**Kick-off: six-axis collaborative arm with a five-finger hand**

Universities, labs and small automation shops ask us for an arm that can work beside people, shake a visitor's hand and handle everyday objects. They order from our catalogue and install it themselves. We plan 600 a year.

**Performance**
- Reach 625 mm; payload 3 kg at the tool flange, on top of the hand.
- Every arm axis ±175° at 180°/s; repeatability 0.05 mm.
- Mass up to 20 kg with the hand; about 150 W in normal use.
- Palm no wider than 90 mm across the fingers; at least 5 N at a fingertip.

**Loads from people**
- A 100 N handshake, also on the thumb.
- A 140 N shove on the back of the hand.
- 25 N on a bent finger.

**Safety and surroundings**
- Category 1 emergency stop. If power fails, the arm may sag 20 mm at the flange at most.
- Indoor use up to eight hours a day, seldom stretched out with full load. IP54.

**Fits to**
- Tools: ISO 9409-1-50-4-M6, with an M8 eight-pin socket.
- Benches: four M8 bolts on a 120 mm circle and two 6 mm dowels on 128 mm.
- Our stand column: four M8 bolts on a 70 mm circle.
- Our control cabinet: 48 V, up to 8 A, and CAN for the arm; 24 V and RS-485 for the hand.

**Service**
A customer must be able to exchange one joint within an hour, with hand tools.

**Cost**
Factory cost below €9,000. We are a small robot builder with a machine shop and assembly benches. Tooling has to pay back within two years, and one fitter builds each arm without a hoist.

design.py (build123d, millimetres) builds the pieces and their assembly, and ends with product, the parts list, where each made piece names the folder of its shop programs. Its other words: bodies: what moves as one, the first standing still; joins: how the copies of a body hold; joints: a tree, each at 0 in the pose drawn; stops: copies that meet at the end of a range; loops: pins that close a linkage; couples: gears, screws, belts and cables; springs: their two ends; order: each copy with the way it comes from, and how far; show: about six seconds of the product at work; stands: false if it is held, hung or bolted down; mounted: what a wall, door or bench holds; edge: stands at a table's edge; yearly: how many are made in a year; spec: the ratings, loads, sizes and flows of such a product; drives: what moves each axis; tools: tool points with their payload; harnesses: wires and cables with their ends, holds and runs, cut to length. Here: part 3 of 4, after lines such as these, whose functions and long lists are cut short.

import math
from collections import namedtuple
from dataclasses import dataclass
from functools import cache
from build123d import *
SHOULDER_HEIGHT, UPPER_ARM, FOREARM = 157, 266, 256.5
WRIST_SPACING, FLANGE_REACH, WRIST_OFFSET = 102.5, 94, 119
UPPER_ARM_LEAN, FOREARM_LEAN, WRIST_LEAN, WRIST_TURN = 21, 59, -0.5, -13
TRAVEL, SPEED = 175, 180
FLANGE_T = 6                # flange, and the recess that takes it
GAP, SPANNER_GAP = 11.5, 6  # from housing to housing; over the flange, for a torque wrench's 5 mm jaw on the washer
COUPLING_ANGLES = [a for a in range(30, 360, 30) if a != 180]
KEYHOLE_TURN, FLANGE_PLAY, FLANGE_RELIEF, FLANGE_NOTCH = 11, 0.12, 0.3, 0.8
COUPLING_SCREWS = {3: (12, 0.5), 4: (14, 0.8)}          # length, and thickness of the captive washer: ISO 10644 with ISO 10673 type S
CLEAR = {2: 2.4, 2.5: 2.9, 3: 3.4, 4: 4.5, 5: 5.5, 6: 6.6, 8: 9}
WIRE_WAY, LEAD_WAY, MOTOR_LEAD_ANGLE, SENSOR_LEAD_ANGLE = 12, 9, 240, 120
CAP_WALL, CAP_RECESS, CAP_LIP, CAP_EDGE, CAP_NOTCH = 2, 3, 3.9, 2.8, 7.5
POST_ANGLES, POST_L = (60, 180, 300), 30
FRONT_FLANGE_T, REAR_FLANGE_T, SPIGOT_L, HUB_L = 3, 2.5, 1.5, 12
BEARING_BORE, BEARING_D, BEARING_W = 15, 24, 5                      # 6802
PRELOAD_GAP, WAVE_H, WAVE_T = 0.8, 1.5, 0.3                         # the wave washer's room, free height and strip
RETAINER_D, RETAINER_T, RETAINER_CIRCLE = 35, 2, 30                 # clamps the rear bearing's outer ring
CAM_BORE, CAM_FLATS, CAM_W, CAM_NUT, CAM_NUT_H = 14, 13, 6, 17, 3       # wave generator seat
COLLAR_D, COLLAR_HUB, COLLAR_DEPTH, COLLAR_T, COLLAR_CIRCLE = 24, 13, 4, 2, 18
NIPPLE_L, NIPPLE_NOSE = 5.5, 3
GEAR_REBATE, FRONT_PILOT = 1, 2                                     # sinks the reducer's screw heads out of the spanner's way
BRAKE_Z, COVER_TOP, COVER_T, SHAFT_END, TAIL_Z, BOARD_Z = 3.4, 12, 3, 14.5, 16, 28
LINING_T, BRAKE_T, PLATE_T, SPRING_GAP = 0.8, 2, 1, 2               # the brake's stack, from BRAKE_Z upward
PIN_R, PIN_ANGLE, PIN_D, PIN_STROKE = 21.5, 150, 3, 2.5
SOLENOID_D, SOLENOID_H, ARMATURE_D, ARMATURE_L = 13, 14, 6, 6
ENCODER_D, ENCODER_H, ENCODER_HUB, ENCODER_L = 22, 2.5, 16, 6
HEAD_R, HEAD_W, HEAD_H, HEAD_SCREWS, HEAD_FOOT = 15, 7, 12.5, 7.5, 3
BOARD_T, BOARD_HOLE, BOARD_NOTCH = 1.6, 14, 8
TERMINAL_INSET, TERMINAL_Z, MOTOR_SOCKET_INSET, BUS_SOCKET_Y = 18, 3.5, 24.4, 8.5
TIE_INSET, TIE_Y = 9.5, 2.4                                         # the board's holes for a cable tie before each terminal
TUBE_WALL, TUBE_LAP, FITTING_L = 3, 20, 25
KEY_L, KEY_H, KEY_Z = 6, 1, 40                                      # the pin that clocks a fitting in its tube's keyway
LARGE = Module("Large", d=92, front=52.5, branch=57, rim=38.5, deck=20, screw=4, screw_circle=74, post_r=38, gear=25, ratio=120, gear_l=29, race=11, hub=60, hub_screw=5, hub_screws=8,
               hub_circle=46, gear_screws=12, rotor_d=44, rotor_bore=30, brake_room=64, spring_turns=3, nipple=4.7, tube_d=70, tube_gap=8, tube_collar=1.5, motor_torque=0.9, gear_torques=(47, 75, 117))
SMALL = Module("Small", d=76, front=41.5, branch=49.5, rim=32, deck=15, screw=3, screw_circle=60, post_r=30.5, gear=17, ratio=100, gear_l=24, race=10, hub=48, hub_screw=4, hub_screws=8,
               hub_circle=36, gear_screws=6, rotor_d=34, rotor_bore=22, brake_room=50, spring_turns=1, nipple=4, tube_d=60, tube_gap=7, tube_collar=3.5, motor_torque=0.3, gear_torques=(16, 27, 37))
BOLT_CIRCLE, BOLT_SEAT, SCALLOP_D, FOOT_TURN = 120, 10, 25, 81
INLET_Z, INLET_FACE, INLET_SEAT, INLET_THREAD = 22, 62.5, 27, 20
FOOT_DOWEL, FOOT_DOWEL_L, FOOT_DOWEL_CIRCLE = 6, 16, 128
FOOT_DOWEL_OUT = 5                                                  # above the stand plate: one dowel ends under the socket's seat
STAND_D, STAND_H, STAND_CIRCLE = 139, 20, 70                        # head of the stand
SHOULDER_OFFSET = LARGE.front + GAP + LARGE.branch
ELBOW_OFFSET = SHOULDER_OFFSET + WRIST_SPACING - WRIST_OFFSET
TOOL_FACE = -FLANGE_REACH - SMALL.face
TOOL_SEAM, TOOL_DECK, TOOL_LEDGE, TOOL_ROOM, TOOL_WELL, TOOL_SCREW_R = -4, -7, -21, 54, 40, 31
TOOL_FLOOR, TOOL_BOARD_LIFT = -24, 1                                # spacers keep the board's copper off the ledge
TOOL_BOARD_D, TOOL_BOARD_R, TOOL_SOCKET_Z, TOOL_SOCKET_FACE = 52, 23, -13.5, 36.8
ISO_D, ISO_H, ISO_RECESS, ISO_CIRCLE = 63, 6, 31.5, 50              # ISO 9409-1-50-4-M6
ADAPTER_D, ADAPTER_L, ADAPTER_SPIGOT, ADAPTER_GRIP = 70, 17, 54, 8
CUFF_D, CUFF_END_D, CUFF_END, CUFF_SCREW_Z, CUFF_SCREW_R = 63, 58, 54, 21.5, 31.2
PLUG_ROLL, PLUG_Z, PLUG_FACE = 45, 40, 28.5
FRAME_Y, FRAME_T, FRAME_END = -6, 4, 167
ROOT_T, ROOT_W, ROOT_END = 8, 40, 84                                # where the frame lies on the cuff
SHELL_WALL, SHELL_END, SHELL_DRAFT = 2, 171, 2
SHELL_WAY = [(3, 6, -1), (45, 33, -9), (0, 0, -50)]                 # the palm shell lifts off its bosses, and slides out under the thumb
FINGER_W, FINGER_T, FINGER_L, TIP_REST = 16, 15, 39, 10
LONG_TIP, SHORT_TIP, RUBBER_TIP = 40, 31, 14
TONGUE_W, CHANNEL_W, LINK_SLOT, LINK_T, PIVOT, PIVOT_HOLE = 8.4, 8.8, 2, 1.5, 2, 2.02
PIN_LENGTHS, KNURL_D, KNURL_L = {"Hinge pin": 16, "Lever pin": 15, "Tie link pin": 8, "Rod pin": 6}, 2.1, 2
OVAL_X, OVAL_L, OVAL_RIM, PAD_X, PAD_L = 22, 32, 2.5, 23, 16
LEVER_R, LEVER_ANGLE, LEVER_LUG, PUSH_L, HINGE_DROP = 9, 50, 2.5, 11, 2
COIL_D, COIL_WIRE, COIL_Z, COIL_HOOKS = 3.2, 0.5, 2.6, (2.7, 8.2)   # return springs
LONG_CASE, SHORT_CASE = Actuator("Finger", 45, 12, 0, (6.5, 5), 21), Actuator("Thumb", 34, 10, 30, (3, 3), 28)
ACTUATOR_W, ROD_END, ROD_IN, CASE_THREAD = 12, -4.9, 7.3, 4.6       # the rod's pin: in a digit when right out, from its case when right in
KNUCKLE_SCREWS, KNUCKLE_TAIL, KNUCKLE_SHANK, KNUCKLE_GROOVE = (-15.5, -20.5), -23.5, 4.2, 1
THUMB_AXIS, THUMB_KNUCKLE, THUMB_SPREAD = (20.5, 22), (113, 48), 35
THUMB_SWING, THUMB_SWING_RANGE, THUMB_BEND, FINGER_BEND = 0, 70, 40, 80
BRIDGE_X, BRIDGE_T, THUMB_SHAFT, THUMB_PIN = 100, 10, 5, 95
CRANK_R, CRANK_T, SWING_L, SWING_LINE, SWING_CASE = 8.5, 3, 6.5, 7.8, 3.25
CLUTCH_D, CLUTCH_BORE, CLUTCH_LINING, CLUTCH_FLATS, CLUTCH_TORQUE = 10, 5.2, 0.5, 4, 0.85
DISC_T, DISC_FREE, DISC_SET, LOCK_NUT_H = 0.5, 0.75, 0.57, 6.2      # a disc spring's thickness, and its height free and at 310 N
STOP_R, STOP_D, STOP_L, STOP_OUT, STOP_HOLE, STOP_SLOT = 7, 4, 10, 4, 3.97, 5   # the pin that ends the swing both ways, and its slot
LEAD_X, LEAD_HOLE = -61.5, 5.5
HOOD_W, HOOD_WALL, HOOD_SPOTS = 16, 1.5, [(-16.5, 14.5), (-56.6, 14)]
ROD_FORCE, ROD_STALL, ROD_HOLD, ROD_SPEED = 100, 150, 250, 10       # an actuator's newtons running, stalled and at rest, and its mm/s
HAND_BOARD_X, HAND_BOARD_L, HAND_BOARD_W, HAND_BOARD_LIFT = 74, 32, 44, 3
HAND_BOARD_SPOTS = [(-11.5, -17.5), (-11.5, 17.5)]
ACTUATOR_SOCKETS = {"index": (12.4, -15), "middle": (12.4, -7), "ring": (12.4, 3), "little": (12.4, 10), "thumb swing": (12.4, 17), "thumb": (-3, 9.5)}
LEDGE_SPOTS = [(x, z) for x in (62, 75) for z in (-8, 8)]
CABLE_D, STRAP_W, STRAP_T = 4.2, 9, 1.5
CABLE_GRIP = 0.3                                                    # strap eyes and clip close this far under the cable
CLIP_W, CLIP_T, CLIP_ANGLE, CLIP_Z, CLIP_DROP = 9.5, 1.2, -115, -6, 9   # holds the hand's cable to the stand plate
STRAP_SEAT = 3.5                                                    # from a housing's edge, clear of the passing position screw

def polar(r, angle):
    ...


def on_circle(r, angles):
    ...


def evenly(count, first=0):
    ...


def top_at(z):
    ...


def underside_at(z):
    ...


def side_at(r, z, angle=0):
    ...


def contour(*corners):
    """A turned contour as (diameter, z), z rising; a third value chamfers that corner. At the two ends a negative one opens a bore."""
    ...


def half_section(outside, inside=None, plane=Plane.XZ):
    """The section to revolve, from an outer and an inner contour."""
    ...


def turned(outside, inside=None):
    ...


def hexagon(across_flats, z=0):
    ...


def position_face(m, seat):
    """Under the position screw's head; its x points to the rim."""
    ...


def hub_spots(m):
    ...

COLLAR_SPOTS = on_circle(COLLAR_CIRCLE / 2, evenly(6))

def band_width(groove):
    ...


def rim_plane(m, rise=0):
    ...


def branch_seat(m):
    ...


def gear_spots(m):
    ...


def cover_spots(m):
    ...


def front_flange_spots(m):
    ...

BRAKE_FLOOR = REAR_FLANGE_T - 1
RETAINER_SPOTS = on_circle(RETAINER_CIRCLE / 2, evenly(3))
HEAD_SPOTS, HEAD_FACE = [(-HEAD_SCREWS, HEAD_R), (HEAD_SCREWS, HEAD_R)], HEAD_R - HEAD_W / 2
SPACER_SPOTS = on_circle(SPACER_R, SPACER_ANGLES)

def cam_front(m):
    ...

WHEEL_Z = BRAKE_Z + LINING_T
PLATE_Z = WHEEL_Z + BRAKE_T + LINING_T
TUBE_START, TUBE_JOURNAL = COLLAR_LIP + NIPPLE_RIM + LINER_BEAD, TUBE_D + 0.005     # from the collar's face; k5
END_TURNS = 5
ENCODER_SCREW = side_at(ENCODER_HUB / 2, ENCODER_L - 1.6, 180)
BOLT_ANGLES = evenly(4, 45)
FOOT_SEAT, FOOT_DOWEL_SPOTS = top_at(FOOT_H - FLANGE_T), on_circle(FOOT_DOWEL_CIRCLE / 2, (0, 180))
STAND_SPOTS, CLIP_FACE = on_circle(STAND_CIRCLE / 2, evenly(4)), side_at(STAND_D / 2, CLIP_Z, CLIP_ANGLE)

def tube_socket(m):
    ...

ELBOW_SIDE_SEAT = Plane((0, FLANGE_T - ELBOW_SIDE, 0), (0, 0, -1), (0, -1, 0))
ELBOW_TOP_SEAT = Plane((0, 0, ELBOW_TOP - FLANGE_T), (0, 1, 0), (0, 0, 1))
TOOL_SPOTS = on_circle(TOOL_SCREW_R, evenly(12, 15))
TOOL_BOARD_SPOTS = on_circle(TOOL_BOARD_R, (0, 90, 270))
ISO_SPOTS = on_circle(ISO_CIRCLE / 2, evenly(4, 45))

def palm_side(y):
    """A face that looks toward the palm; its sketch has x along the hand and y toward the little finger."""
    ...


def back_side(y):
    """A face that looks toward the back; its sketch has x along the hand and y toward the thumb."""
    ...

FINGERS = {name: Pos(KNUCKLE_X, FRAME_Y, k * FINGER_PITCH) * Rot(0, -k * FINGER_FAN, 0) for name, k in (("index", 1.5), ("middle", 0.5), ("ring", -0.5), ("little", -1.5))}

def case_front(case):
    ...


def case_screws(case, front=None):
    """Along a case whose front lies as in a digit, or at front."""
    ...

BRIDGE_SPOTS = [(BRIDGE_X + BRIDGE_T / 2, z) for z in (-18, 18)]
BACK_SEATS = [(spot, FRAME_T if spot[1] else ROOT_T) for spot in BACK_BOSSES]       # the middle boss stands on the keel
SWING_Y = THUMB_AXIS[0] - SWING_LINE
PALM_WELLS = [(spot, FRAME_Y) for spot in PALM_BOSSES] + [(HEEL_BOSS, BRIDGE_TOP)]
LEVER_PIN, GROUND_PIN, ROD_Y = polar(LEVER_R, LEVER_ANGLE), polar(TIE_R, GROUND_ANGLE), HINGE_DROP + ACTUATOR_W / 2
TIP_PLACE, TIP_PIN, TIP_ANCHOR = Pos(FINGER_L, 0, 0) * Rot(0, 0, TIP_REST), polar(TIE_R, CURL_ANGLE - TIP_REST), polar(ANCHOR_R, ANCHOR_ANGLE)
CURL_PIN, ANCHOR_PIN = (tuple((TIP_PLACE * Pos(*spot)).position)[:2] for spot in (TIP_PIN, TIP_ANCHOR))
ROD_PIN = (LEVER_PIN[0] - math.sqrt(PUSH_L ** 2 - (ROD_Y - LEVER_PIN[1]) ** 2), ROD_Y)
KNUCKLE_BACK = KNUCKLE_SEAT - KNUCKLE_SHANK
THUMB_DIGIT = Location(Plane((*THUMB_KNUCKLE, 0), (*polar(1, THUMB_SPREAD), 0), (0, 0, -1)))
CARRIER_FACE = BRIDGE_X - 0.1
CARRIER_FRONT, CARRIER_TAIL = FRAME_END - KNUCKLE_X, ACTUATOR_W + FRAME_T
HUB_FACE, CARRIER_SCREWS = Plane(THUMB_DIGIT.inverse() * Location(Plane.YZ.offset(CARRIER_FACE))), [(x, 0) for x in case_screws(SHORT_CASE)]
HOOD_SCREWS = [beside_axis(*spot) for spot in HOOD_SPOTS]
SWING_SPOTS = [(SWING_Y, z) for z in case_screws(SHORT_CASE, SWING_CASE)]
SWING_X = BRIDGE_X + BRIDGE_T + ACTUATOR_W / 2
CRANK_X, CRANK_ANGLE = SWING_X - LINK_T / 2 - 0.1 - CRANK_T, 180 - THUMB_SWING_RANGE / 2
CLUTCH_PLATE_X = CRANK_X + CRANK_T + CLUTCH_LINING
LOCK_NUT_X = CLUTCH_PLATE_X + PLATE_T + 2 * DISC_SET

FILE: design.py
def make_plug(thread, d, length, tail, grip):
    """A round plug or cap that goes over a socket's nose, with a fluted grip."""
    with BuildPart() as plug:
        if tail:
            outside = contour((d, 0, 0.6), (d, 0.4 * length, 0.6), (0.86 * d, 0.4 * length), (0.86 * d, 0.7 * length), (0.95 * d, 0.7 * length), (0.95 * d, 0.88 * length), (tail, length))
        else:
            outside = contour((d, 0, 0.4), (d, length, 0.8))
        revolve(half_section(outside, [(0.8 * thread, 0), (0.8 * thread, grip), (0, grip), (0, length)]), Axis.Z)
        with BuildSketch(top_at(1.5)):
            with PolarLocations(d / 2, 18, 10):
                Rectangle(d / 24, d / 24, rotation=45)
        extrude(amount=0.4 * length - 3 if tail else length - 3, mode=Mode.SUBTRACT)
    return plug.part


def cable_eye(d, slant, pad):
    return Pos((d + CABLE_D) / 2 + STRAP_T + pad + 0.1, 0, 0) * Rot(slant, 0, 0)


def make_strap(d, slant, pad, buckle):
    """Hook-and-loop strap round a diameter d, with a slanted eye that grips the cable at +x, on a pad if it must stand off."""
    with BuildPart() as strap:
        Cylinder(d / 2 + STRAP_T, STRAP_W)
        if pad:
            with BuildSketch(side_at(d / 2, 0)):
                Rectangle(STRAP_W - 3, CABLE_D, rotation=slant)
            extrude(amount=STRAP_T + pad + 0.5)
        with Locations(cable_eye(d, slant, pad)):
            Cylinder(CABLE_D / 2 + 1.2, STRAP_W - 2)
            Cylinder((CABLE_D - CABLE_GRIP) / 2, STRAP_W, mode=Mode.SUBTRACT)
        with BuildSketch(side_at(d / 2 + 0.5, 0, buckle)):
            RectangleRounded(STRAP_W + 3, 10, 2)
            RectangleRounded(STRAP_W + 0.4, 5, 1, mode=Mode.SUBTRACT)
        extrude(amount=2.5)
        Cylinder(d / 2, STRAP_W, mode=Mode.SUBTRACT)
    return strap.part


CLIP_EYE = Pos(-CLIP_DROP, 0, (CABLE_D - CABLE_GRIP) / 2 + CLIP_T) * Rot(90, 0, 0)


def make_cable_clip():
    """A P-clip with its two tabs screwed down on z = 0."""
    with BuildPart() as clip:
        with BuildSketch():
            Circle(CLIP_W / 2)
            Rectangle(CLIP_DROP, CLIP_W, align=(Align.MAX, Align.CENTER))
        extrude(amount=2 * CLIP_T)
        Hole(CLEAR[4] / 2)
        add(CLIP_EYE * turned([(CABLE_D - CABLE_GRIP + 2 * CLIP_T, -CLIP_W / 2), (CABLE_D - CABLE_GRIP + 2 * CLIP_T, CLIP_W / 2)]))
        with Locations(CLIP_EYE):
            Cylinder((CABLE_D - CABLE_GRIP) / 2, CLIP_W, mode=Mode.SUBTRACT)
    return clip.part


def make_cap_screw(d, length):
    head, key = {2: (3.8, 1.5), 2.5: (4.5, 2), 3: (5.5, 2.5), 4: (7, 3), 5: (8.5, 4), 6: (10, 5), 8: (13, 6)}[d]
    with BuildPart() as screw:
        revolve(half_section(contour((d, -length, 0.1 * d), (d, 0), (head, 0), (head, d, 0.1 * d))), Axis.Z)
        extrude(hexagon(key, d), -0.55 * d, mode=Mode.SUBTRACT)
    return screw.part


def make_coupling_screw(d):
    """A hexagon screw with a captive washer."""
    (across_flats, high), (length, washer) = {3: (5.5, 2), 4: (7, 2.8)}[d], COUPLING_SCREWS[d]
    with BuildPart() as screw:
        extrude(hexagon(across_flats, washer), high)
        revolve(half_section(contour((1.2 * across_flats, washer), (1.2 * across_flats, washer + high, 0.11 * across_flats))), Axis.Z, mode=Mode.INTERSECT)
        revolve(half_section(contour((d, washer - length, 0.1 * d), (d, 0), (2 * d, 0), (2 * d, washer))), Axis.Z)
    return screw.part


def cross_recess(d, z):
    with BuildSketch(top_at(z)) as cross:
        Rectangle(d, d / 4)
        Rectangle(d / 4, d)
    return cross.sketch


def make_pan_screw(d, length):
    head, high = {2: (4, 1.6), 2.2: (4.2, 1.8), 2.5: (5, 2.1), 3: (5.6, 2.4), 4: (8, 3.1)}[d]
    with BuildPart() as screw:
        revolve(half_section(contour((d, -length, 0.1 * d), (d, 0), (head, 0), (head, high, high / 2))), Axis.Z)
        extrude(cross_recess(d, high), -0.6 * high, mode=Mode.SUBTRACT)
    return screw.part


def make_cross_countersunk_screw(d, length):
    head, rim = {2.5: (4.7, 0.3)}[d]
    with BuildPart() as screw:
        revolve(half_section(contour((d, -length, 0.1 * d), (d, (d - head) / 2 - rim), (head, -rim), (head, 0))), Axis.Z)
        extrude(cross_recess(d, 0), -0.4 * d, mode=Mode.SUBTRACT)
    return screw.part


def make_countersunk_screw(d, length):
    with BuildPart() as screw:
        revolve(half_section(contour((d, -length, 0.1 * d), (d, -0.62 * d), (2.24 * d, 0))), Axis.Z)
        extrude(hexagon(d - 1), -0.44 * d, mode=Mode.SUBTRACT)
    return screw.part


def make_set_screw(d, length):
    with BuildPart() as screw:
        revolve(half_section(contour((d, -length, 0.12 * d), (d, 0))), Axis.Z)
        extrude(hexagon(0.45 * d), -0.55 * d, mode=Mode.SUBTRACT)
    return screw.part


def make_disc_spring():
    """Drawn as it sits, with its rim on z = 0."""
    return turned([(CLUTCH_D, 0), (CLUTCH_D, DISC_T)], [(CLUTCH_BORE, DISC_SET - DISC_T), (CLUTCH_BORE, DISC_SET)])


def make_lock_nut():
    with BuildPart() as nut:
        extrude(hexagon(8), LOCK_NUT_H)
        revolve(half_section([(7.9, 0), (9.3, 0.5), (9.3, 4.2), (7.5, 4.7), (6.4, LOCK_NUT_H)], [(THUMB_SHAFT, 0), (THUMB_SHAFT, LOCK_NUT_H)]), Axis.Z, mode=Mode.INTERSECT)
    return nut.part


def make_spring_pin(d, length):
    with BuildPart() as pin:
        revolve(half_section(contour((d + 0.08, 0, 0.2), (d + 0.08, length, 0.2)), [(0.6 * d, 0), (0.6 * d, length)]), Axis.Z)
        with Locations((d / 2, 0, length / 2)):
            Box(d, 0.2, length, mode=Mode.SUBTRACT)
    return pin.part


def make_knurled_pin(length):
    """The knurl goes in last, and bites into the wall of its hole."""
    with BuildPart() as pin:
        revolve(half_section(contour((PIVOT, 0, 0.2), (PIVOT, length - KNURL_L - 0.3), (KNURL_D, length - KNURL_L), (KNURL_D, length, 0.2))), Axis.Z)
        with BuildSketch(top_at(length)):
            with PolarLocations(KNURL_D / 2, 12, 15):
                Rectangle(0.25, 0.25, rotation=45)
        extrude(amount=-KNURL_L - 0.2, mode=Mode.SUBTRACT)
    return pin.part


def make_grommet():
    end = FRAME_T + 0.5
    return turned(contour((LEAD_HOLE + 1.5, -0.7), (LEAD_HOLE + 1.5, 0), (LEAD_HOLE + 0.3, 0), (LEAD_HOLE + 0.3, end, 0.4)), contour((3.5, -0.7, -0.5), (3.5, end)))


def make_pin(d, length):
    return turned(contour((d, 0, 0.1 * d), (d, length, 0.1 * d)))


# ================================================================ where everything stands
def frame(origin, x, z):
    return Location(Plane(origin, x, z))


def point(place, x=0, y=0, z=0):
    return [round(v, 4) for v in (place * Pos(x, y, z)).position]


def way(place, x=0, y=0, z=1):
    return [round(v, 7) for v in ((place * Pos(x, y, z)).position - place.position).normalized()]


def at_spots(place, face, spots):
    return [place * Location(face) * Pos(*spot) for spot in spots]


STAND = Pos(0, 0, STAND_H)
FOOT = STAND * Rot(0, 0, FOOT_TURN)
UPPER = STAND * Pos(0, -SHOULDER_OFFSET, SHOULDER_HEIGHT) * Rot(0, UPPER_ARM_LEAN, 0)
FORE = UPPER * Pos(0, ELBOW_OFFSET, UPPER_ARM) * Rot(0, FOREARM_LEAN - UPPER_ARM_LEAN, 0)
J1 = STAND * frame((0, 0, SHOULDER_HEIGHT), (0, -1, 0), (0, 0, 1))
J2 = UPPER * frame((0, 0, 0), (0, 0, 1), (0, -1, 0))
J3 = UPPER * frame((0, 0, UPPER_ARM), (0, 0, -1), (0, -1, 0))
J4 = FORE * frame((0, 0, FOREARM), (0, 0, -1), (0, 1, 0))
J5 = FORE * Pos(0, -WRIST_SPACING, FOREARM) * Rot(0, WRIST_LEAN - FOREARM_LEAN, 0) * frame((0, 0, 0), (0, 1, 0), (0, 0, 1))
J6 = J5 * Pos(0, 0, -WRIST_SPACING) * Rot(0, 0, WRIST_TURN) * frame((0, 0, 0), (0, 0, 1), (0, 1, 0))
HAND = J6 * frame((0, 0, -FLANGE_REACH), (0, 0, -1), (1, 0, 0))
WRIST = HAND * Rot(PLUG_ROLL, 0, 0) * frame((0, 0, 0), (0, -1, 0), (1, 0, 0))
TOOL = WRIST * frame((0, 0, TOOL_FACE), (-1, 0, 0), (0, 0, -1))
THUMB = HAND * Pos(0, *THUMB_AXIS) * Rot(THUMB_SWING, 0, 0)


def branch_of(place, m):
    return place * Location(branch_seat(m))


# housing: the link that the housing belongs to; output: the link that its flange is coupled to, at coupling
Joint = namedtuple("Joint", "name m place housing output coupling")

JOINTS = [Joint("base", LARGE, J1, "shoulder link", "foot", FOOT * Location(FOOT_SEAT)),
          Joint("shoulder", LARGE, J2, "upper arm", "shoulder link", branch_of(J1, LARGE)),
          Joint("elbow", LARGE, J3, "upper arm", "forearm", FORE * Location(ELBOW_SIDE_SEAT)),
          Joint("wrist 1", SMALL, J4, "forearm", "first wrist link", branch_of(J5, SMALL)),
          Joint("wrist 2", SMALL, J5, "first wrist link", "second wrist link", branch_of(J6, SMALL)),
          Joint("wrist 3", SMALL, J6, "second wrist link", "hand", TOOL)]
LINKS = ["foot", "shoulder link", "upper arm", "forearm", "first wrist link", "second wrist link", "hand"]

places, bands, bodies = {}, {}, {link: [] for link in LINKS}
joins, joints, stops, loops, couples, drives, springs = [], [], [], [], [], [], []


def copies(piece, body, where):
    """Enters copies of a piece on a body, and gives their names."""
    known = places.setdefault(piece, [])
    names = [f"{piece}-{len(known) + k + 1}" for k in range(len(where))]
    known += where
    bodies.setdefault(body, []).extend(names)
    return names


def one(piece, body, place, *joined):
    """One copy; joined is the copy that it is joined to, and how."""
    name = copies(piece, body, [place])[0]
    if joined:
        joins.append([name, *joined])
    return name


def put(names, source, travel):
    return {"put": [names] if isinstance(names, str) else names, "from": source, "travel": travel}


def group(name, first, *steps):
    return {"group": name, "steps": [{"put": [first] if isinstance(first, str) else first}, *steps]}


def hinge(name, on, moves, place, **more):
    joints.append({"name": name, "type": "hinge", "on": on, "moves": moves, "at": point(place), "axis": way(place), **more})


def coupling_screws(m, body, coupling):
    where = [coupling * Rot(0, 0, a) * Pos(m.screw_circle / 2, 0, FLANGE_T) * Rot(0, 0, 30) for a in COUPLING_ANGLES]
    return put(copies(f"{m.name} coupling screw", body, where), way(coupling), 15)


def couple(name, m, body, coupling, side):
    """The screw heads pass the keyholes, a twist seats them, and the position screw locks it. side 1: the flange comes; -1: the socket does.
    An open-jaw torque wrench then tightens the ten screws from the side, M4 to 2.8 N m and M3 to 1.2; at a friction of 0.15 they hold 215 and 100 N m. The band closes the gap last."""
    screw = one("Position screw", body, coupling * Location(position_face(m, Plane.XY)))
    return [{**put(f"@{name}", way(coupling, z=side), 30), "turn": {"at": point(coupling), "axis": way(coupling), "angle": -side * KEYHOLE_TURN}},
            put(screw, way(coupling, 1, 0, 0), 12),
            {"put": [bands[tuple(point(coupling))]], "in_place": "opened"}]


def enter_band(piece, body, coupling, middle, groove, seat):
    bands[tuple(point(coupling))] = one(piece, body, coupling * Pos(0, 0, FLANGE_T + middle - band_width(groove) / 2), seat, "press")


def joint_module(j):
    """Enters one joint's parts and its axis, and gives the steps that build it on the bench."""
    m, size, case, out, rotor = j.m, j.m.name, j.housing, j.output, f"{j.name} rotor"
    up, down = way(j.place), way(j.place, z=-1)
    deck = j.place * Pos(0, 0, m.deck)

    def level(z):
        return j.place * Pos(0, 0, z)

    def turning(z):
        return j.coupling * Pos(0, 0, z - m.face)

    def bearing(z, *seated):
        return [one("Bearing outer ring", case, level(z), *seated), one("Bearing inner ring", rotor, level(z), shaft, "press")]

    def on_hub(piece, z):
        return put(one(piece, rotor, deck * Pos(0, 0, z)), up, 15)

    housing = one(f"{size} housing", case, j.place)
    stator = one(f"{size} stator", case, level(m.stack[0]), housing, "glue")
    shaft = one(f"{size} motor shaft", rotor, j.place)
    magnets = one(f"{size} rotor", rotor, level(m.stack[0]), shaft, "glue")
    front, rear, cover = one(f"{size} front flange", case, level(m.shoulder)), one(f"{size} rear flange", case, deck), one(f"{size} brake cover", case, deck)
    nut, cam = one("Brake nut", rotor, deck), one(f"{size} wave generator", rotor, level(cam_front(m)))
    inner_ring, flexspline = one(f"{size} roller inner ring", out, turning(m.gear_front)), one(f"{size} flexspline", out, turning(m.gear_front))
    reducer = [one(f"{size} circular spline", case, level(m.gear_front)), one(f"{size} roller outer ring", case, level(m.gear_front)), inner_ring, flexspline]
    flange = one(f"{size} output flange", out, j.coupling)
    tube_end = j.coupling * Pos(0, 0, COLLAR_DEPTH - COLLAR_T)
    collar = one("Tube collar", out, tube_end)
    tube = one(f"{size} output tube", out, tube_end * Pos(0, 0, TUBE_START), collar, "glue")
    tail, encoder = deck * Pos(0, 0, TAIL_Z), deck * Pos(0, 0, TAIL_Z + BEARING_W)
    pin_place = deck * Pos(*polar(PIN_R, PIN_ANGLE), COVER_TOP)
    solenoid = [one("Brake solenoid", case, pin_place), one("Brake pin", f"{j.name} brake pin", pin_place)]
    ring = one(f"{size} cover ring", case, level(-m.front - GAP))
    enter_band(f"{size} band", case, j.coupling, GAP - SPANNER_GAP / 2, SPANNER_GAP, ring)
    steps = [
        put(stator, up, 80),
        put(front, down, 50),
        put(copies("Front flange screw", case, at_spots(j.place, underside_at(m.shoulder - FRONT_FLANGE_T + 0.1), front_flange_spots(m))), down, 50),
        put(one("Wave washer", case, level(m.shoulder + 1 - PRELOAD_GAP)), up, 80),
        # The rotor is built on an anvil, each bearing pressed on by its inner ring, and goes into the stator on a mandrel through its bore
        group(f"{j.name} shaft", shaft, put(magnets, up, 60), put(bearing(m.shoulder + 1), down, 35),
              group(f"{j.name} rear flange", rear, put(bearing(m.deck - BEARING_W, rear, "press"), down, 10),
                    put(one("Bearing retainer", case, deck * Pos(0, 0, -BEARING_W - RETAINER_T)), down, 10),
                    put(copies("Retainer screw", case, at_spots(deck, top_at(BRAKE_FLOOR - 0.2), RETAINER_SPOTS)), up, 12)),
              put(f"@{j.name} rear flange", up, 25),
              on_hub("Brake hub", 0), on_hub("Brake lining", BRAKE_Z), on_hub("Brake wheel", WHEEL_Z), on_hub("Brake lining", WHEEL_Z + BRAKE_T),
              on_hub("Brake pressure plate", PLATE_Z), on_hub(f"{size} brake spring", PLATE_Z + PLATE_T),
              group(f"{j.name} nut", nut, put(one("Motor encoder ring", rotor, deck * Pos(0, 0, SHAFT_END - ENCODER_H), nut, "glue"), up, 5)),
              put(f"@{j.name} nut", up, 10)),
        put(f"@{j.name} shaft", up, 110),
        put(cover, up, 35),
        put(copies("Cover screw", case, at_spots(deck, top_at(COVER_TOP), cover_spots(m))), up, 40),
        put(one("Shaft seal", case, level(m.shoulder - FRONT_FLANGE_T), front, "press"), down, 40),
        put(cam, down, 40),
        put(one("Cam nut", rotor, level(cam_front(m) - CAM_NUT_H)), down, 30),
        put(reducer, down, 45),
        put(copies(f"{size} reducer screw", case, at_spots(j.place, underside_at(m.gear_front + GEAR_REBATE), gear_spots(m))), down, 50),
        put(one("Inner seal", out, j.place * Location(underside_at(m.gear_front + m.race)), inner_ring, "press"), down, 20),
        group(f"{j.name} flange", flange, put(one("Flange dowel", out, j.coupling * Pos(m.hub_circle / 2, 0, HUB_L - 6), flange, "press"), up, 10)),
        put(f"@{j.name} flange", down, 15),
        put(copies(f"{size} hub screw", out, at_spots(j.coupling, underside_at(m.hub_screw + 0.5), hub_spots(m))), down, 25),
        group(f"{j.name} tube", collar, put(one(f"{size} wire nipple", out, tube_end, collar, "press"), up, 20), put(one(f"{size} wire liner", out, tube_end), up, 15), put(tube, up, 125)),
        put(f"@{j.name} tube", down, 125),
        put(copies("Collar screw", out, at_spots(tube_end, underside_at(0), COLLAR_SPOTS)), down, 12),
        put([one("Tail bearing outer ring", case, tail, cover, "press"), one("Tail bearing inner ring", out, tail, tube, "press")], up, 15),      # by both rings at once
        put(one("Output encoder ring", out, encoder), up, 15),
        put(one("Encoder set screw", out, encoder * Location(ENCODER_SCREW)), way(j.place, -1, 0, 0), 8),
        put(one("Encoder read head", case, deck * Pos(0, 0, COVER_TOP)), up, 20),
        put(copies("Read head screw", case, at_spots(deck, top_at(COVER_TOP + HEAD_FOOT), HEAD_SPOTS)), up, 20),
        put(solenoid, up, 25),
        put(copies("Board spacer", case, at_spots(deck, top_at(COVER_TOP), SPACER_SPOTS)), up, 25),
        put(copies("Cap standoff", case, at_spots(deck, top_at(COVER_TOP), on_circle(m.post_r, POST_ANGLES))), up, 25),
        put(one(f"{size} drive board", case, deck * Pos(0, 0, BOARD_Z)), up, 25),
        put(copies("Board screw", case, at_spots(deck, top_at(BOARD_Z + BOARD_T), SPACER_SPOTS)), up, 25),
        put(ring, down, 30),
        coupling_screws(m, case, branch_of(j.place, m))]

    parent, child = sorted((case, out), key=LINKS.index)
    hinge(j.name, parent, child, level(m.gear_front + m.race / 2))
    hinge(rotor, case, rotor, j.place)
    couples.append({"follows": rotor, "drive": j.name, "ratio": -m.ratio if child == out else m.ratio, "between": [cam, flexspline], "unit": True})
    drives.append({"joint": j.name, "by": [stator, magnets], "rated": m.rated, "peak": m.peak, "speed": SPEED, "brake": True})
    pin = f"{j.name} brake pin"                                     # the coil holds it back, and its spring drives it between the teeth
    joints.append({"name": pin, "type": "slide", "on": case, "moves": pin, "at": point(pin_place), "axis": down, "range": [0, PIN_STROKE], "holds_by": solenoid})
    stops.extend({"joint": pin, "at": end, "between": solenoid} for end in (0, PIN_STROKE))
    return group(j.name, housing, *steps)


def cap_steps(j):
    m, up = j.m, way(j.place)
    return [put(one(f"{m.name} cap gasket", j.housing, j.place * Location(rim_plane(m))), up, 40),
            put(one(f"{m.name} cap", j.housing, j.place), up, 45),
            put(copies("Cap screw", j.housing, at_spots(j.place, top_at(m.top - CAP_RECESS), on_circle(m.post_r, POST_ANGLES))), up, 12)]


def arm_tube(name, m, body, *ends):
    tube = one(name, body, ends[0] * Pos(0, 0, FITTING_L))
    steps = []
    for end in ends:
        fitting = one(f"{m.name} tube fitting", body, end, tube, "glue")
        key = one("Key pin", body, end * Location(side_at(tube_socket(m) / 2 + KEY_H - KEY_L, KEY_Z)), fitting, "press")
        steps += [group(fitting.lower(), fitting, put(key, way(end, 1, 0, 0), 8)), put(f"@{fitting.lower()}", way(end, z=-1), 25)]
        enter_band(name.replace("tube", "band"), body, end, m.tube_gap / 2, m.tube_gap, fitting)
    return group(name.lower(), tube, *steps)


def tool_end():
    up, side = way(TOOL), TOOL * Location(side_at(TOOL_SOCKET_FACE, TOOL_SOCKET_Z, 180))
    socket, board = one("Tool socket", "hand", side), TOOL * Pos(0, 0, TOOL_LEDGE + TOOL_BOARD_LIFT)
    return group("tool end", one("Tool body", "hand", TOOL),
                 put(copies("Tool board spacer", "hand", at_spots(TOOL, top_at(TOOL_LEDGE), TOOL_BOARD_SPOTS)), up, 25),
                 put(one("Tool board", "hand", board), up, 25),
                 put(copies("Tool board screw", "hand", at_spots(board, top_at(BOARD_T), TOOL_BOARD_SPOTS)), up, 25),
                 put(socket, way(side), 15), put(one("Tool socket cap", "hand", side * Pos(0, 0, 2.5), socket, "press"), way(side), 10),
                 put(one("Tool ring", "hand", TOOL), up, 10),
                 put(copies("Tool ring screw", "hand", at_spots(TOOL, top_at(-0.1), TOOL_SPOTS)), up, 20),
                 coupling_screws(SMALL, "hand", TOOL))


def actuator(name, body, case, case_place, rod_place):
    unit = [one(f"{case.name} actuator", body, case_place), one(f"{case.name} actuator rod", f"{name} rod", rod_place)]
    out = (case_place.inverse() * rod_place).position.X - ROD_IN
    joints.append({"name": f"{name} rod", "type": "slide", "on": body, "moves": f"{name} rod", "at": point(case_place), "axis": way(case_place, 1, 0, 0), "range": [-out, case.stroke - out]})
    stops.extend({"joint": f"{name} rod", "at": end, "between": unit} for end in (-out, case.stroke - out))
    return unit


def reaching(place, a, b, z):
    """At a, with x toward b."""
    return place * Pos(*a, z) * Rot(0, 0, math.degrees(math.atan2(b[1] - a[1], b[0] - a[0])))


def rod_drive(joint, unit, least, usual, slip=math.inf):
    """An actuator's torque on the least lever of its travel, up to where a clutch slips, and its speed on the usual one. Its lead screw locks itself."""
    drives.append({"joint": joint, "by": unit, "rated": round(ROD_FORCE * least / 1000, 2), "peak": min(round(ROD_STALL * least / 1000, 2), slip), "speed": round(math.degrees(ROD_SPEED / usual))})
    next(entry for entry in joints if entry["name"] == joint)["holds_by"] = unit


def digit(name, body, seat, case, tip_length, bend):
    """Enters a finger or the thumb with its drive, and gives the steps that build and mount it."""
    first, second, push, tie = f"{name} first segment", f"{name} second segment", f"{name} push link", f"{name} tie link"
    place = seat * Pos(0, -HINGE_DROP)
    size, tip = "Long" if tip_length == LONG_TIP else "Short", place * TIP_PLACE
    across, inward, outward, ahead = way(place), way(place, 0, 1, 0), way(place, 0, -1, 0), way(place, 1, 0, 0)

    def pin(piece, owner, spot, holder):
        length = {**PIN_LENGTHS, "Knuckle pin": 8, "Anchor pin": 8}[piece]
        return put(one(piece, owner, place * Pos(*spot, -length / 2), holder, "press"), across, 20)

    def spring(side):
        copy = one("Return spring", first, reaching(place, LEVER_PIN, ANCHOR_PIN, side * COIL_Z))
        springs.append({"copy": copy, "from": [first, point(place, *LEVER_PIN, side * COIL_Z)], "to": [second, point(place, *ANCHOR_PIN, side * COIL_Z)]})
        return put(copy, way(place, z=side), 5)

    hinge(name, body, first, place, range=[0, bend])
    unit = actuator(name, body, case, place * Pos(case_front(case), ROD_Y) * Rot(180 if case.motor else 0, 0, 0), place * Pos(*ROD_PIN))
    hinge(f"{name} tip", first, second, tip)
    hinge(tie, body, tie, place * Pos(*GROUND_PIN))
    hinge(push, f"{name} rod", push, place * Pos(*ROD_PIN))
    loops.extend([{"between": [push, first], "at": point(place, *LEVER_PIN), "axis": across}, {"between": [tie, second], "at": point(place, *CURL_PIN), "axis": across}])
    rod_drive(name, unit, 0.7 * LEVER_R, LEVER_R)
    knuckle, segment, outer = one("Knuckle", body, place), one("First segment", first, place), one(f"{size} second segment", second, tip)
    stops.extend([{"joint": name, "at": 0, "between": [segment, knuckle]}, {"joint": name, "at": 0, "between": [outer, segment]}])
    linkage = [put(one("Tie link", tie, reaching(place, GROUND_PIN, CURL_PIN, -LINK_T / 2)), ahead, 10), pin("Knuckle pin", body, GROUND_PIN, knuckle),
               put(outer, ahead, 15), pin("Tie link pin", second, CURL_PIN, outer), pin("Anchor pin", second, ANCHOR_PIN, outer), spring(1), spring(-1),
               put(one(f"{size} fingertip", second, tip, outer, "glue"), way(tip, 1, 0, 0), 25),
               put(segment, outward, 20), pin("Hinge pin", first, (0, 0), segment), pin("Hinge pin", first, (FINGER_L, 0), segment),
               put(one("Push link", push, reaching(place, ROD_PIN, LEVER_PIN, -LINK_T / 2)), inward, 10), pin("Lever pin", first, LEVER_PIN, segment),
               put(one("Finger bumper", first, place * Location(back_side(-FINGER_T / 2)) * Pos(OVAL_X, 0), segment, "glue"), outward, 5),
               put(one("Finger pad", first, place * Location(palm_side(FINGER_T / 2)) * Pos(PAD_X, 0), segment, "glue"), inward, 5)]
    drive = [put(unit, way(place, -1, 0, 0), 65 if case.motor else 20), pin("Rod pin", f"{name} rod", ROD_PIN, unit[1])]
    screws = put(copies("Knuckle screw", body, at_spots(place, back_side(KNUCKLE_BACK), [(x, 0) for x in KNUCKLE_SCREWS])), outward, 12)
    if case.motor:      # the folded unit comes from the rear, through the carrier's head
        return [group(name, knuckle, *linkage), put(f"@{name}", ahead, 20), screws, *drive,
                put(copies("Actuator screw", body, at_spots(seat, palm_side(CARRIER_TAIL), CARRIER_SCREWS)), inward, 30)]
    return [group(name, knuckle, *linkage, *drive), put(f"@{name}", ahead, 65), screws,
            put(copies("Actuator screw", body, at_spots(seat, back_side(-FRAME_T), [(x, 0) for x in case_screws(case)])), outward, 12)]


def thumb_steps():
    ahead, behind = way(HAND, 1, 0, 0), way(HAND, -1, 0, 0)
    bridge, thumb = HAND * Location(Plane.YZ.offset(BRIDGE_X)), THUMB * THUMB_DIGIT
    axle, swing = THUMB * Location(Plane.YZ), HAND * Location(Plane.YZ.offset(SWING_X))
    crank_place = axle * Pos(0, 0, CRANK_X) * Rot(0, 0, CRANK_ANGLE)
    y, z = crank_pin = tuple((swing.inverse() * crank_place * Pos(CRANK_R, 0)).position)[:2]
    rod_pin = SWING_Y, z - math.sqrt(SWING_L ** 2 - (y - SWING_Y) ** 2)
    clevis = swing * Pos(*rod_pin) * Rot(0, 0, 90)
    hinge("thumb swing", "hand", "thumb carrier", axle * Pos(0, 0, BRIDGE_X + BRIDGE_T / 2), range=[-THUMB_SWING, THUMB_SWING_RANGE - THUMB_SWING])
    unit = actuator("thumb swing", "hand", SHORT_CASE, HAND * frame((SWING_X, SWING_Y, SWING_CASE), (0, 0, 1), (0, 1, 0)), clevis)
    hinge("thumb swing link", "thumb swing rod", "thumb swing link", clevis)
    loops.append({"between": ["thumb swing link", "thumb carrier"], "at": point(swing, *crank_pin), "axis": ahead})
    rod_drive("thumb swing", unit, 0.74 * CRANK_R, CRANK_R, CLUTCH_TORQUE)
    post, shaft, carrier = one("Thumb bridge", "hand", bridge), one("Thumb shaft", "thumb carrier", axle), one("Thumb carrier", "thumb carrier", thumb)
    grommet = one("Thumb grommet", "thumb carrier", thumb * Location(back_side(CARRIER_TAIL)) * Pos(LEAD_X, 0), carrier, "press")
    stop = one("Thumb stop pin", "thumb carrier", axle * Pos(-STOP_R, 0, CARRIER_FACE + STOP_OUT - STOP_L), carrier, "press")
    stops.extend({"joint": "thumb swing", "at": end - THUMB_SWING, "between": [stop, post]} for end in (0, THUMB_SWING_RANGE))
    crank = one("Thumb crank", "thumb carrier", crank_place)
    joins.append(["Thumb pin-1", shaft, "press"])

    def on_shaft(piece, x, turn=0):
        return put(one(piece, "thumb carrier", axle * Pos(0, 0, x) * Rot(turn, 0, 0)), ahead, 15)

    def hood(piece, side):
        screws = [THUMB * Pos(*spot, side * (HOOD_W / 2 - 0.3)) * Rot(90 - 90 * side, 0, 0) for spot in HOOD_SCREWS]
        return put(one(piece, "thumb carrier", THUMB), way(THUMB, z=side), 20), put(copies("Hood screw", "thumb carrier", screws), way(THUMB, z=side), 15)

    return [group("thumb carrier", carrier, put(stop, ahead, 10), *digit("thumb", "thumb carrier", thumb, SHORT_CASE, SHORT_TIP, THUMB_BEND), put(grommet, way(thumb, 0, 1, 0), 8),
                  *hood("Thumb hood lid", -1)),
            group("thumb drive", post, put(shaft, ahead, 25), on_shaft("Clutch lining", CRANK_X - CLUTCH_LINING),
                  group("thumb crank", crank, put(one("Rod pin", "thumb carrier", crank_place * Pos(CRANK_R, 0, PIN_LENGTHS["Rod pin"]) * Rot(180, 0, 0), crank, "press"), behind, 10)),
                  put("@thumb crank", ahead, 15),
                  on_shaft("Clutch lining", CRANK_X + CRANK_T), on_shaft("Clutch plate", CLUTCH_PLATE_X),
                  on_shaft("Clutch spring", LOCK_NUT_X - DISC_SET, 180), on_shaft("Clutch spring", LOCK_NUT_X - DISC_SET), on_shaft("Clutch nut", LOCK_NUT_X),
                  group("swing actuator", unit, put(one("Swing link", "thumb swing link", reaching(swing, rod_pin, crank_pin, -LINK_T / 2)), way(HAND), 8),
                        put(one("Rod pin", "thumb swing rod", clevis * Pos(0, 0, -3), unit[1], "press"), ahead, 10)),
                  put("@swing actuator", ahead, 12),
                  put(copies("Swing actuator screw", "hand", [bridge * Pos(*spot) * Rot(180, 0, 0) for spot in SWING_SPOTS]), behind, 16),
                  put("@thumb carrier", behind, 10),
                  put(one("Thumb pin", "thumb carrier", THUMB * Pos(THUMB_PIN, 0, -ACTUATOR_W / 2), carrier, "press"), way(THUMB), 14),
                  *hood("Thumb hood", 1)),
            put("@thumb drive", way(HAND, 0, 1, 0), 20),
            put(copies("Frame screw", "hand", at_spots(HAND, back_side(FRAME_Y - FRAME_T), BRIDGE_SPOTS)), way(HAND, 0, -1, 0), 12)]


HAND_BOARD = HAND * Location(palm_side(FRAME_Y + HAND_BOARD_LIFT)) * Pos(HAND_BOARD_X, 0)
HAND_SOCKET = WRIST * Location(side_at(PLUG_FACE, PLUG_Z))


def hand_steps():
    ahead, inward, outward = way(WRIST), way(HAND, 0, 1, 0), way(HAND, 0, -1, 0)
    adapter, socket = one("Hand adapter", "hand", WRIST), one("Hand socket", "hand", HAND_SOCKET)
    return [group("adapter", adapter, put(one("Adapter dowel", "hand", WRIST * Pos(-ISO_CIRCLE / 2, 0, -6), adapter, "press"), way(WRIST, z=-1), 15)),
            put("@adapter", ahead, 12),
            put(copies("Adapter screw", "hand", at_spots(WRIST, top_at(ADAPTER_GRIP), ISO_SPOTS)), ahead, 35),
            group("hand", one("Palm frame", "hand", HAND * Location(back_side(FRAME_Y))),
                  *[step for name, finger in FINGERS.items() for step in digit(name, "hand", HAND * finger, LONG_CASE, SHORT_TIP if name == "little" else LONG_TIP, FINGER_BEND)],
                  group("cuff", one("Cuff", "hand", WRIST), put(socket, way(HAND_SOCKET), 15)), put("@cuff", way(WRIST, z=-1), 30),
                  put(copies("Root screw", "hand", at_spots(HAND, palm_side(FRAME_Y - ROOT_T + FRAME_T), LEDGE_SPOTS)), inward, 20),
                  put(copies("Hand board spacer", "hand", at_spots(HAND_BOARD, top_at(-HAND_BOARD_LIFT), HAND_BOARD_SPOTS)), inward, 10),
                  put(one("Hand board", "hand", HAND_BOARD), inward, 35),
                  put(copies("Hand board screw", "hand", at_spots(HAND_BOARD, top_at(BOARD_T), HAND_BOARD_SPOTS)), inward, 12),
                  *thumb_steps(),
                  put(one("Back shell", "hand", HAND), outward, 30),
                  put(copies("Back shell screw", "hand", [HAND * Pos(x, FRAME_Y + FRAME_T - thick, z) * Rot(-90, 0, 0) for (x, z), thick in BACK_SEATS]), inward, 50),
                  {"put": [one("Palm shell", "hand", HAND)], "path": [[math.hypot(*move) * v for v in way(HAND, *move)] for move in SHELL_WAY]},
                  put(copies("Palm shell screw", "hand", [HAND * Pos(x, y + SHELL_WALL, z) * Rot(-90, 0, 0) for (x, z), y in PALM_WELLS]), inward, 25)),
            put("@hand", ahead, 15),
            *[put(one("Cuff screw", "hand", WRIST * Location(side_at(CUFF_SCREW_R, CUFF_SCREW_Z, a))), way(WRIST, *polar(1, a), 0), 12) for a in evenly(4)],
            put(one("Hand plug", "hand", HAND_SOCKET * Pos(0, 0, 2.5), socket, "press"), way(HAND_SOCKET), 10)]


INLET = FOOT * Location(side_at(INLET_FACE, INLET_Z))
INLET_PLUG_L, HAND_PLUG_L = 58, 30
BASE, SHOULDER, ELBOW, WRIST_1, WRIST_2, WRIST_3 = JOINTS
Strap = namedtuple("Strap", "body on place sizes")                  # sizes: diameter, slant of the eye, its pad, angle of the buckle
STRAPS = {"Upper arm": Strap("upper arm", "Upper arm tube-1", UPPER * Pos(0, 0, 84) * Rot(0, 0, 180), (LARGE.tube_d, 35, 5, 90)),
          "Elbow": Strap("upper arm", "Large cover ring-3", ELBOW.place * Pos(0, 0, -LARGE.front - STRAP_SEAT) * Rot(0, 0, -55), (LARGE.d, -60, 0, 203)),
          "Forearm": Strap("forearm", "Forearm tube-1", FORE * Pos(0, 0, 102) * Rot(0, 0, 145), (SMALL.tube_d, 0, 0, 90)),
          "Wrist": Strap("first wrist link", "Small cover ring-2", WRIST_2.place * Pos(0, 0, -SMALL.front - STRAP_SEAT) * Rot(0, 0, 160), (SMALL.d, 70, 0, 180)),
          "Adapter": Strap("hand", "Hand adapter-1", WRIST * Pos(0, 0, 2) * Rot(0, 0, 16), (ADAPTER_D, 0, 0, 135))}
EYES = {name: strap.place * cable_eye(*strap.sizes[:3]) for name, strap in STRAPS.items()}
CLIP = FOOT * Location(CLIP_FACE)
UPPER_ENDS, FORE_ENDS = (branch_of(J2, LARGE), branch_of(J3, LARGE)), (FORE * Location(ELBOW_TOP_SEAT), branch_of(J4, SMALL))

order = [{"put": [one("Stand plate", "foot", FOOT)]},
         put([one("Foot dowel", "foot", FOOT * Pos(*spot, FOOT_DOWEL_OUT - FOOT_DOWEL_L), "Stand plate-1", "press") for spot in FOOT_DOWEL_SPOTS], way(FOOT), 15),
         put(one("Foot", "foot", FOOT), way(FOOT), 20),
         put(one("Inlet socket", "foot", INLET), way(INLET), 25),
         put(copies("Foot bolt", "foot", at_spots(FOOT, top_at(BOLT_SEAT), on_circle(BOLT_CIRCLE / 2, BOLT_ANGLES))), way(FOOT), 30),
         coupling_screws(LARGE, "foot", BASE.coupling),
         joint_module(BASE), *couple("base", LARGE, "foot", BASE.coupling, 1),
         joint_module(SHOULDER), *couple("shoulder", LARGE, "shoulder link", SHOULDER.coupling, 1),
         arm_tube("Upper arm tube", LARGE, "upper arm", *UPPER_ENDS), *couple("upper arm tube", LARGE, "upper arm", UPPER_ENDS[0], 1),
         joint_module(ELBOW), *couple("elbow", LARGE, "upper arm", UPPER_ENDS[1], -1),
         group("elbow bend", one("Elbow bend", "forearm", FORE), coupling_screws(LARGE, "forearm", ELBOW.coupling), coupling_screws(SMALL, "forearm", FORE_ENDS[0])),
         *couple("elbow bend", LARGE, "forearm", ELBOW.coupling, -1),
         arm_tube("Forearm tube", SMALL, "forearm", *FORE_ENDS), *couple("forearm tube", SMALL, "forearm", FORE_ENDS[0], 1),
         joint_module(WRIST_1), *couple("wrist 1", SMALL, "forearm", FORE_ENDS[1], -1),
         joint_module(WRIST_2), *couple("wrist 2", SMALL, "first wrist link", WRIST_1.coupling, -1),
         joint_module(WRIST_3), *couple("wrist 3", SMALL, "second wrist link", WRIST_2.coupling, -1),
         tool_end(), *couple("tool end", SMALL, "hand", TOOL, -1),
         *[step for j in JOINTS for step in cap_steps(j)],
         *hand_steps(),
         put(one("Inlet plug", "foot", INLET * Pos(0, 0, 2.5), "Inlet socket-1", "press"), way(INLET), 20),
         put(one("Cable clip", "foot", CLIP), way(CLIP), 10), put(one("Clip screw", "foot", CLIP * Pos(0, 0, 2 * CLIP_T)), way(CLIP), 15),
         *[{"put": [one(f"{name} strap", strap.body, strap.place, strap.on, "tie")], "in_place": "wound"} for name, strap in STRAPS.items()]]

# Within these ranges the controller keeps the links apart: beyond about 155 degrees of the elbow the wrist would meet the base joint
POSE = {"base": 0, "shoulder": -UPPER_ARM_LEAN, "elbow": UPPER_ARM_LEAN - FOREARM_LEAN, "wrist 1": 180 + WRIST_LEAN - FOREARM_LEAN, "wrist 2": 90 + WRIST_TURN, "wrist 3": 0}
for joint in joints:
    if joint["name"] in POSE:
        joint["range"] = [-TRAVEL - POSE[joint["name"]], TRAVEL - POSE[joint["name"]]]


# ================================================================ wiring
# 48 V, 8 A     from the control cabinet, which fuses it and takes the braking energy: robot cable, inlet socket, then with the CAN pair from board to board (J1 to J4).
#               AWG18 up to the first wrist; F1 of each small drive board, 4 A, guards the thinner wires beyond it, and F1 of the tool board, 1 A, that board
# Stop          category 1. The button makes the drives ramp down, drop their brakes at rest and back the fingers off 5 mm. After 0.5 s the cabinet's safety relay drops its contactor,
#               whatever the controllers do: one pole cuts the hand's DRIVE line, another changes the 48 V line over to a braking resistor of 3.3 ohms. A motor that still turns brakes
#               into that, and its own voltage holds its pin back. Below 13 V, 1200 rpm at most, each U3 shuts off, and with it the gate drivers and the brake's Q8
# Earth         by the robot cable to the inlet socket's shell, and so to the foot; no mains enters the arm
# Brakes        48 V through F2, J7, Q8 and Q7: 0.5 A for 0.1 s to pull in, then pulsed down to 12 V; without it a spring drops the pin in. F2, 0.2 A slow, blows if the coil stays full on
# 12 V, 0.5 A   U3 of each board: U4 and the gate drivers
# 3.3 V, 0.3 A  U4 of each board: controller and transceiver, and through J6 the read head of both encoders
# Motors        the bridge Q1 to Q6 of each drive board, through J5: 6.5 A and briefly 10 A in a large joint, 1.8 and 3.2 A in a small one.
#               A transistor loses 0.3 W at most, into the board's planes; the controller watches a thermistor there, and works the winding's heat out from its current
# 24 V, 0.8 A   U5 of the tool board, switched and current-limited, through J3 to the tool socket
# 24 V, 1 A     DRIVE, from the cabinet's stop contactor along the outside of the arm to the hand; there U3 makes 8 V, 3 A for the six actuators (J2 to J7).
#               The controller switches U3, and lets four pull at full force together. Without power a digit is freed by pushing its lever pin out
# 24 V, 0.1 A   unswitched, with RS-485 in the same cable: U4 of the hand board makes 3.3 V for its controller. The cabinet fuses both lines at 1 A
TOOL_NETS = ["GND", "+24V", "IO0", "IO1", "IO2", "IO3", "AI0", "AI1"]
HAND_CORES = [("DRIVE", "red", 0.9), ("GND", "black", 0.95), ("A", "yellow", 0.05), ("B", "green", 0.05), ("+24V", "brown", 0.05)]
FERRULE_FREE = 3.5
harnesses = []


def along(place, *spots):
    return [point(place, *spot) for spot in spots]


def own(j, piece):
    """A joint's copy of a piece that comes in two sizes."""
    return f"{j.m.name} {piece}-{[other for other in JOINTS if other.m is j.m].index(j) + 1}"


def leads(copy, place, at, out, row, pitch):
    return {"on": copy, "by": "lead", "at": point(place, *at), "out": way(place, *out), "row": way(place, *row), "pitch": pitch}


def twisted(*via):
    return {"via": list(via), "cover": "twisted"}


def pigtail(name, after, source, socket, length, through, wires):
    """Wires from a unit to one socket: (net, size and colour, amps) in the order of the pins."""
    harnesses.append({"name": name, "after": after, "ends": {"unit": source, "plug": socket}, "runs": [twisted("unit", length, *through, "plug")],
                      "wires": [[net, f"unit.{k}", f"plug.{k}", wire, amps] for k, (net, wire, amps) in enumerate(wires, 1)]})

def joint_leads(j):
    m, n, board = j.m, JOINTS.index(j) + 1, own(j, "drive board")
    deck, rim, top, after = j.place * Pos(0, 0, m.deck), m.board_d / 2, BOARD_Z + BOARD_T, on_bench(j)
    motor, sensors, gauge = deck * Rot(0, 0, MOTOR_LEAD_ANGLE), deck * Rot(0, 0, SENSOR_LEAD_ANGLE), 18 if m is LARGE else 22
    motor_plug = {"board": board, "ref": "J5", "fitted_in_place": True, "amps": 7 if gauge == 18 else 5}     # Micro-Fit contacts, by their wire
    pigtail(f"{j.name} motor", after, leads(own(j, "stator"), motor, (m.stator / 2 - 2.6, 0, m.stack[1] + END_TURNS - m.deck), (0, 0, 1), (0, 1, 0), 1.8), motor_plug,
            41, along(motor, (m.stator / 2 - 2, 0, 10), (rim - 3, 0, top - 4), (rim - 3.5, 0, top + 1)),
            [(phase, f"AWG{gauge} PTFE {colour}", m.amps) for phase, colour in zip("UVW", ("red", "yellow", "black"))])
    pigtail(f"{j.name} encoders", after, leads(f"Encoder read head-{n}", deck, (-2, HEAD_R + 3.5, COVER_TOP + 4), (0, 1, 0), (1, 0, 0), 0.9), {"board": board, "ref": "J6"},
            rim + 17, along(sensors, (rim - 6, -6, COVER_TOP + 4.5), (rim - 2.5, -2.5, top - 1), (rim - 3, -3, top + 7), (rim - 7.5, -3.5, top + 12)),
            [(net, f"AWG28 PTFE {colour}", 0.03) for net, colour in zip(("+3V3", "GND", "SCK", "MISO", "CS_MOTOR", "CS_OUTPUT"), ("red", "black", "yellow", "green", "blue", "white"))])
    pigtail(f"{j.name} brake", after, leads(f"Brake solenoid-{n}", deck * Pos(*polar(PIN_R, PIN_ANGLE)), (0, SOLENOID_D / 2, COVER_TOP + 4), (0, 1, 0), (1, 0, 0), 1), {"board": board, "ref": "J7"},
            rim + 12, along(sensors, (rim - 6, 3, COVER_TOP + 4.5), (rim - 2.5, 2.5, top - 1), (rim - 3.5, 4, top + 7), (rim - 8.5, 6, top + 12)),
            [("COIL", "AWG26 PTFE red", 0.13), ("BRAKE", "AWG26 PTFE black", 0.13)])


# One side of a bus link: its ends (power before CAN), its holds from the board outward, the runs up to the last hold, and the way on from there
Side = namedtuple("Side", "ends holds runs way")


def on_bench(j):
    """The step after which a joint's own wires are laid."""
    return f"Board screw-{3 * JOINTS.index(j) + 3}"


def at_board(j, terminal, socket, tie_x, length, bow, **when):
    """Ferrules in the terminal and the CAN plug beside it, with one tie that holds all four wires to the board."""
    board, top = own(j, "drive board"), j.place * Pos(0, 0, j.m.deck + BOARD_Z + BOARD_T)
    power, bus, tie = (f"{j.name} {word}" for word in ("terminal", "plug", "tie"))
    return Side({power: {"board": board, "ref": terminal, "out": way(top, 1, 0, 0), **when}, bus: {"board": board, "ref": socket, "fitted_in_place": socket == "J4", **when}},
                {tie: {"tie": board, "at": point(top, tie_x, 0, TERMINAL_Z), "along": way(top, 1, 0, 0), **when}},
                [[power, FERRULE_FREE, tie], twisted(bus, length, *along(top * Pos(tie_x, 0), *bow), tie)], [])


def by_shaft(j):
    """From the board's centre through the hollow shaft, threaded and tied on the bench while both its ends are open. The wires twist between the two ties, and nowhere else."""
    side, depth = at_board(j, "J2", "J4", -TIE_INSET, 31, [(5, 10, 12.5), (-3, 5, 10), (-4, 1, 6.5)]), j.m.deck + BOARD_Z - j.m.face
    side.runs.append([f"{j.name} tie", depth + 17, *along(j.coupling, (0, 0, depth), (0, 0, HUB_L)), "nipple"])
    side.holds["nipple"] = {"tie": own(j, "wire nipple"), "at": point(j.coupling, z=COLLAR_DEPTH - COLLAR_T - NIPPLE_L + NIPPLE_NOSE / 2), "along": way(j.coupling)}
    return side


def by_branch(j, after):
    """In through the branch and up the board's notch: the tail is fed in as the coupling comes together, and is connected before the cap goes on."""
    m, r = j.m, j.m.bore / 2 - 3
    side = at_board(j, "J1", "J3", m.board_d / 2 - TIE_INSET, 23, [(-3.5, 6, 12.5), (-4.5, 2, 9), (-3.5, 0, 6)], after=after)
    side.way.extend(along(j.place, (r, 0, m.deck + BOARD_Z), (r, 0, m.deck + 4), (m.seat - 6, 0, 4)))
    return side


def bus_link(name, after, near, far, gauge, amps, length=None, between=(), net="+48V"):
    """Red and black for 48 V, and a blue and white CAN pair that is twisted from end to end. length and between: of the run from one side's last hold to the other's."""
    pins = [[f"{end}.{k + 1}" for end in side.ends for k in range(4 // len(side.ends))] for side in (near, far)]
    cores = [(net, f"AWG{gauge} silicone red", amps), ("GND", f"AWG{gauge} silicone black", amps), ("CANH", "AWG26 PTFE white", 0.05), ("CANL", "AWG26 PTFE blue", 0.05)]
    runs = near.runs + far.runs
    if length:
        via = [list(near.holds)[-1], length, *near.way, *between, *far.way[::-1], list(far.holds)[-1]]
        runs.append({"via": via, "cover": "ties"} if between else via)
    harnesses.append({"name": name, "after": after, "ends": {**near.ends, **far.ends}, "holds": {**near.holds, **far.holds}, "runs": runs,
                      "wires": [[core, start, end, *wire] for start, end, (core, *wire) in zip(*pins, cores)]})


def foot_plug(other, side, start, length, *through):
    """One half of the keyed pair in the foot. The inlet's half reaches out of the foot's top, where it is plugged before the base joint goes on"""
    end = {"by": "Mini-Fit 2x2", "mates": f"{other}.pair", "after": "@base", "at": point(FOOT, -30, 0, 7), "out": way(FOOT, 0, side, 0), "row": way(FOOT, 1, 0, 0)}
    return Side({"pair": end}, {}, [[start, length, *along(FOOT, *through), "pair"]], [])


def actuator_lead(name, copy, place, case, length, through, **more):
    k = list(ACTUATOR_SOCKETS).index(name)
    pigtail(f"{name} actuator", "@thumb drive", leads(copy, place, (-case.length, 0, 0), (-1, 0, 0), (0, 0, 1), 0.9),
            {"board": "Hand board-1", "ref": f"J{k + 2}", "keyed": "numbered sleeve", **more}, length, through,
            [("+8V", "AWG28 PTFE red", 0.6), ("GND", "AWG28 PTFE black", 0.6), (f"DATA{k}", "AWG28 PTFE yellow", 0.01)])


for module in JOINTS:
    joint_leads(module)
AT_INLET = Side({"socket": leads("Inlet socket-1", INLET, (0, 0, -9), (0, 0, -1), (0, 1, 0), 3)}, {}, [], [])
SERVICE_LOOP = [(6, 2, -7), (16, 6, -8), (14, 15, -7), (4, 13, -4), (0, 7, -3)]     # lets the tool end be plugged before it is coupled
AT_TOOL = Side({end: {"board": "Tool board-1", "ref": ref, "fitted_in_place": True} for end, ref in (("power", "J1"), ("bus", "J2"))}, {},
               [["nipple", 55, *along(TOOL, *[(x, -y, z) for x, y, z in SERVICE_LOOP]), "power"], twisted("nipple", 55, *along(TOOL, *SERVICE_LOOP), "bus")], [])
bus_link("inlet", "Inlet socket-1", AT_INLET, foot_plug("foot bus", 1, "socket", 110, (30, 8, INLET_Z - 2), (10, 32, 12), (-18, 32, 8)), 18, 8)
bus_link("foot bus", on_bench(BASE), foot_plug("inlet", -1, "nipple", 130, (3, -2, 50), (14, -18, 20), (-2, -36, 9), (-22, -31, 7)), by_shaft(BASE), 18, 8)
bus_link("shoulder bus", on_bench(SHOULDER), by_branch(BASE, "@shoulder"), by_shaft(SHOULDER), 18, 7, 66)
bus_link("upper arm bus", "@shoulder", by_branch(SHOULDER, "@shoulder"), by_branch(ELBOW, "@elbow"), 18, 5, 303, along(UPPER, (8, 0, UPPER_ARM / 2)))
bus_link("forearm bus", on_bench(ELBOW), by_shaft(ELBOW), by_branch(WRIST_1, "@wrist 1"), 18, 3.5, 303, along(FORE, (0, -15, 5), (0, 0, 40), (0, 0, FOREARM - 70)))
bus_link("first wrist bus", on_bench(WRIST_1), by_shaft(WRIST_1), by_branch(WRIST_2, "@wrist 2"), 20, 2.5, 58, net="ONWARD>+48V")
bus_link("second wrist bus", on_bench(WRIST_2), by_shaft(WRIST_2), by_branch(WRIST_3, "@wrist 3"), 20, 1.5, 58, net="ONWARD>+48V")
bus_link("tool bus", on_bench(WRIST_3), by_shaft(WRIST_3), AT_TOOL, 22, 0.5, net="ONWARD")
pigtail("tool socket", "Tool socket-1", leads("Tool socket-1", places["Tool socket"][0], (0, 0, -7), (0, 0, -1), (0, 1, 0), 0.8), {"board": "Tool board-1", "ref": "J3", "fitted_in_place": True}, 17, [],
        [(net, f"AWG28 PTFE {colour}", 0.8 if k < 2 else 0.1) for k, (net, colour) in enumerate(zip(TOOL_NETS, ("white", "brown", "green", "yellow", "grey", "pink", "blue", "red")))])
pigtail("hand socket", "Hand board screw-2", leads("Hand socket-1", HAND_SOCKET, (0, 0, -7), (0, 0, -1), (0, 1, 0), 1.5), {"board": "Hand board-1", "ref": "J1"},
        32, along(WRIST, (7, 0, PLUG_Z + 1)), [(net, f"AWG26 PTFE {colour}", amps) for net, colour, amps in HAND_CORES])
for count, (finger_name, case_place) in enumerate(zip(FINGERS, places["Finger actuator"]), 1):
    actuator_lead(finger_name, f"Finger actuator-{count}", case_place, LONG_CASE, (28, 20, 23, 33)[count - 1], along(case_place, (-LONG_CASE.length - 9, 0, 0)))
actuator_lead("thumb swing", "Thumb actuator-1", places["Thumb actuator"][0], SHORT_CASE, 38, along(HAND, (113, 8, -33), (101, 3, -27)))
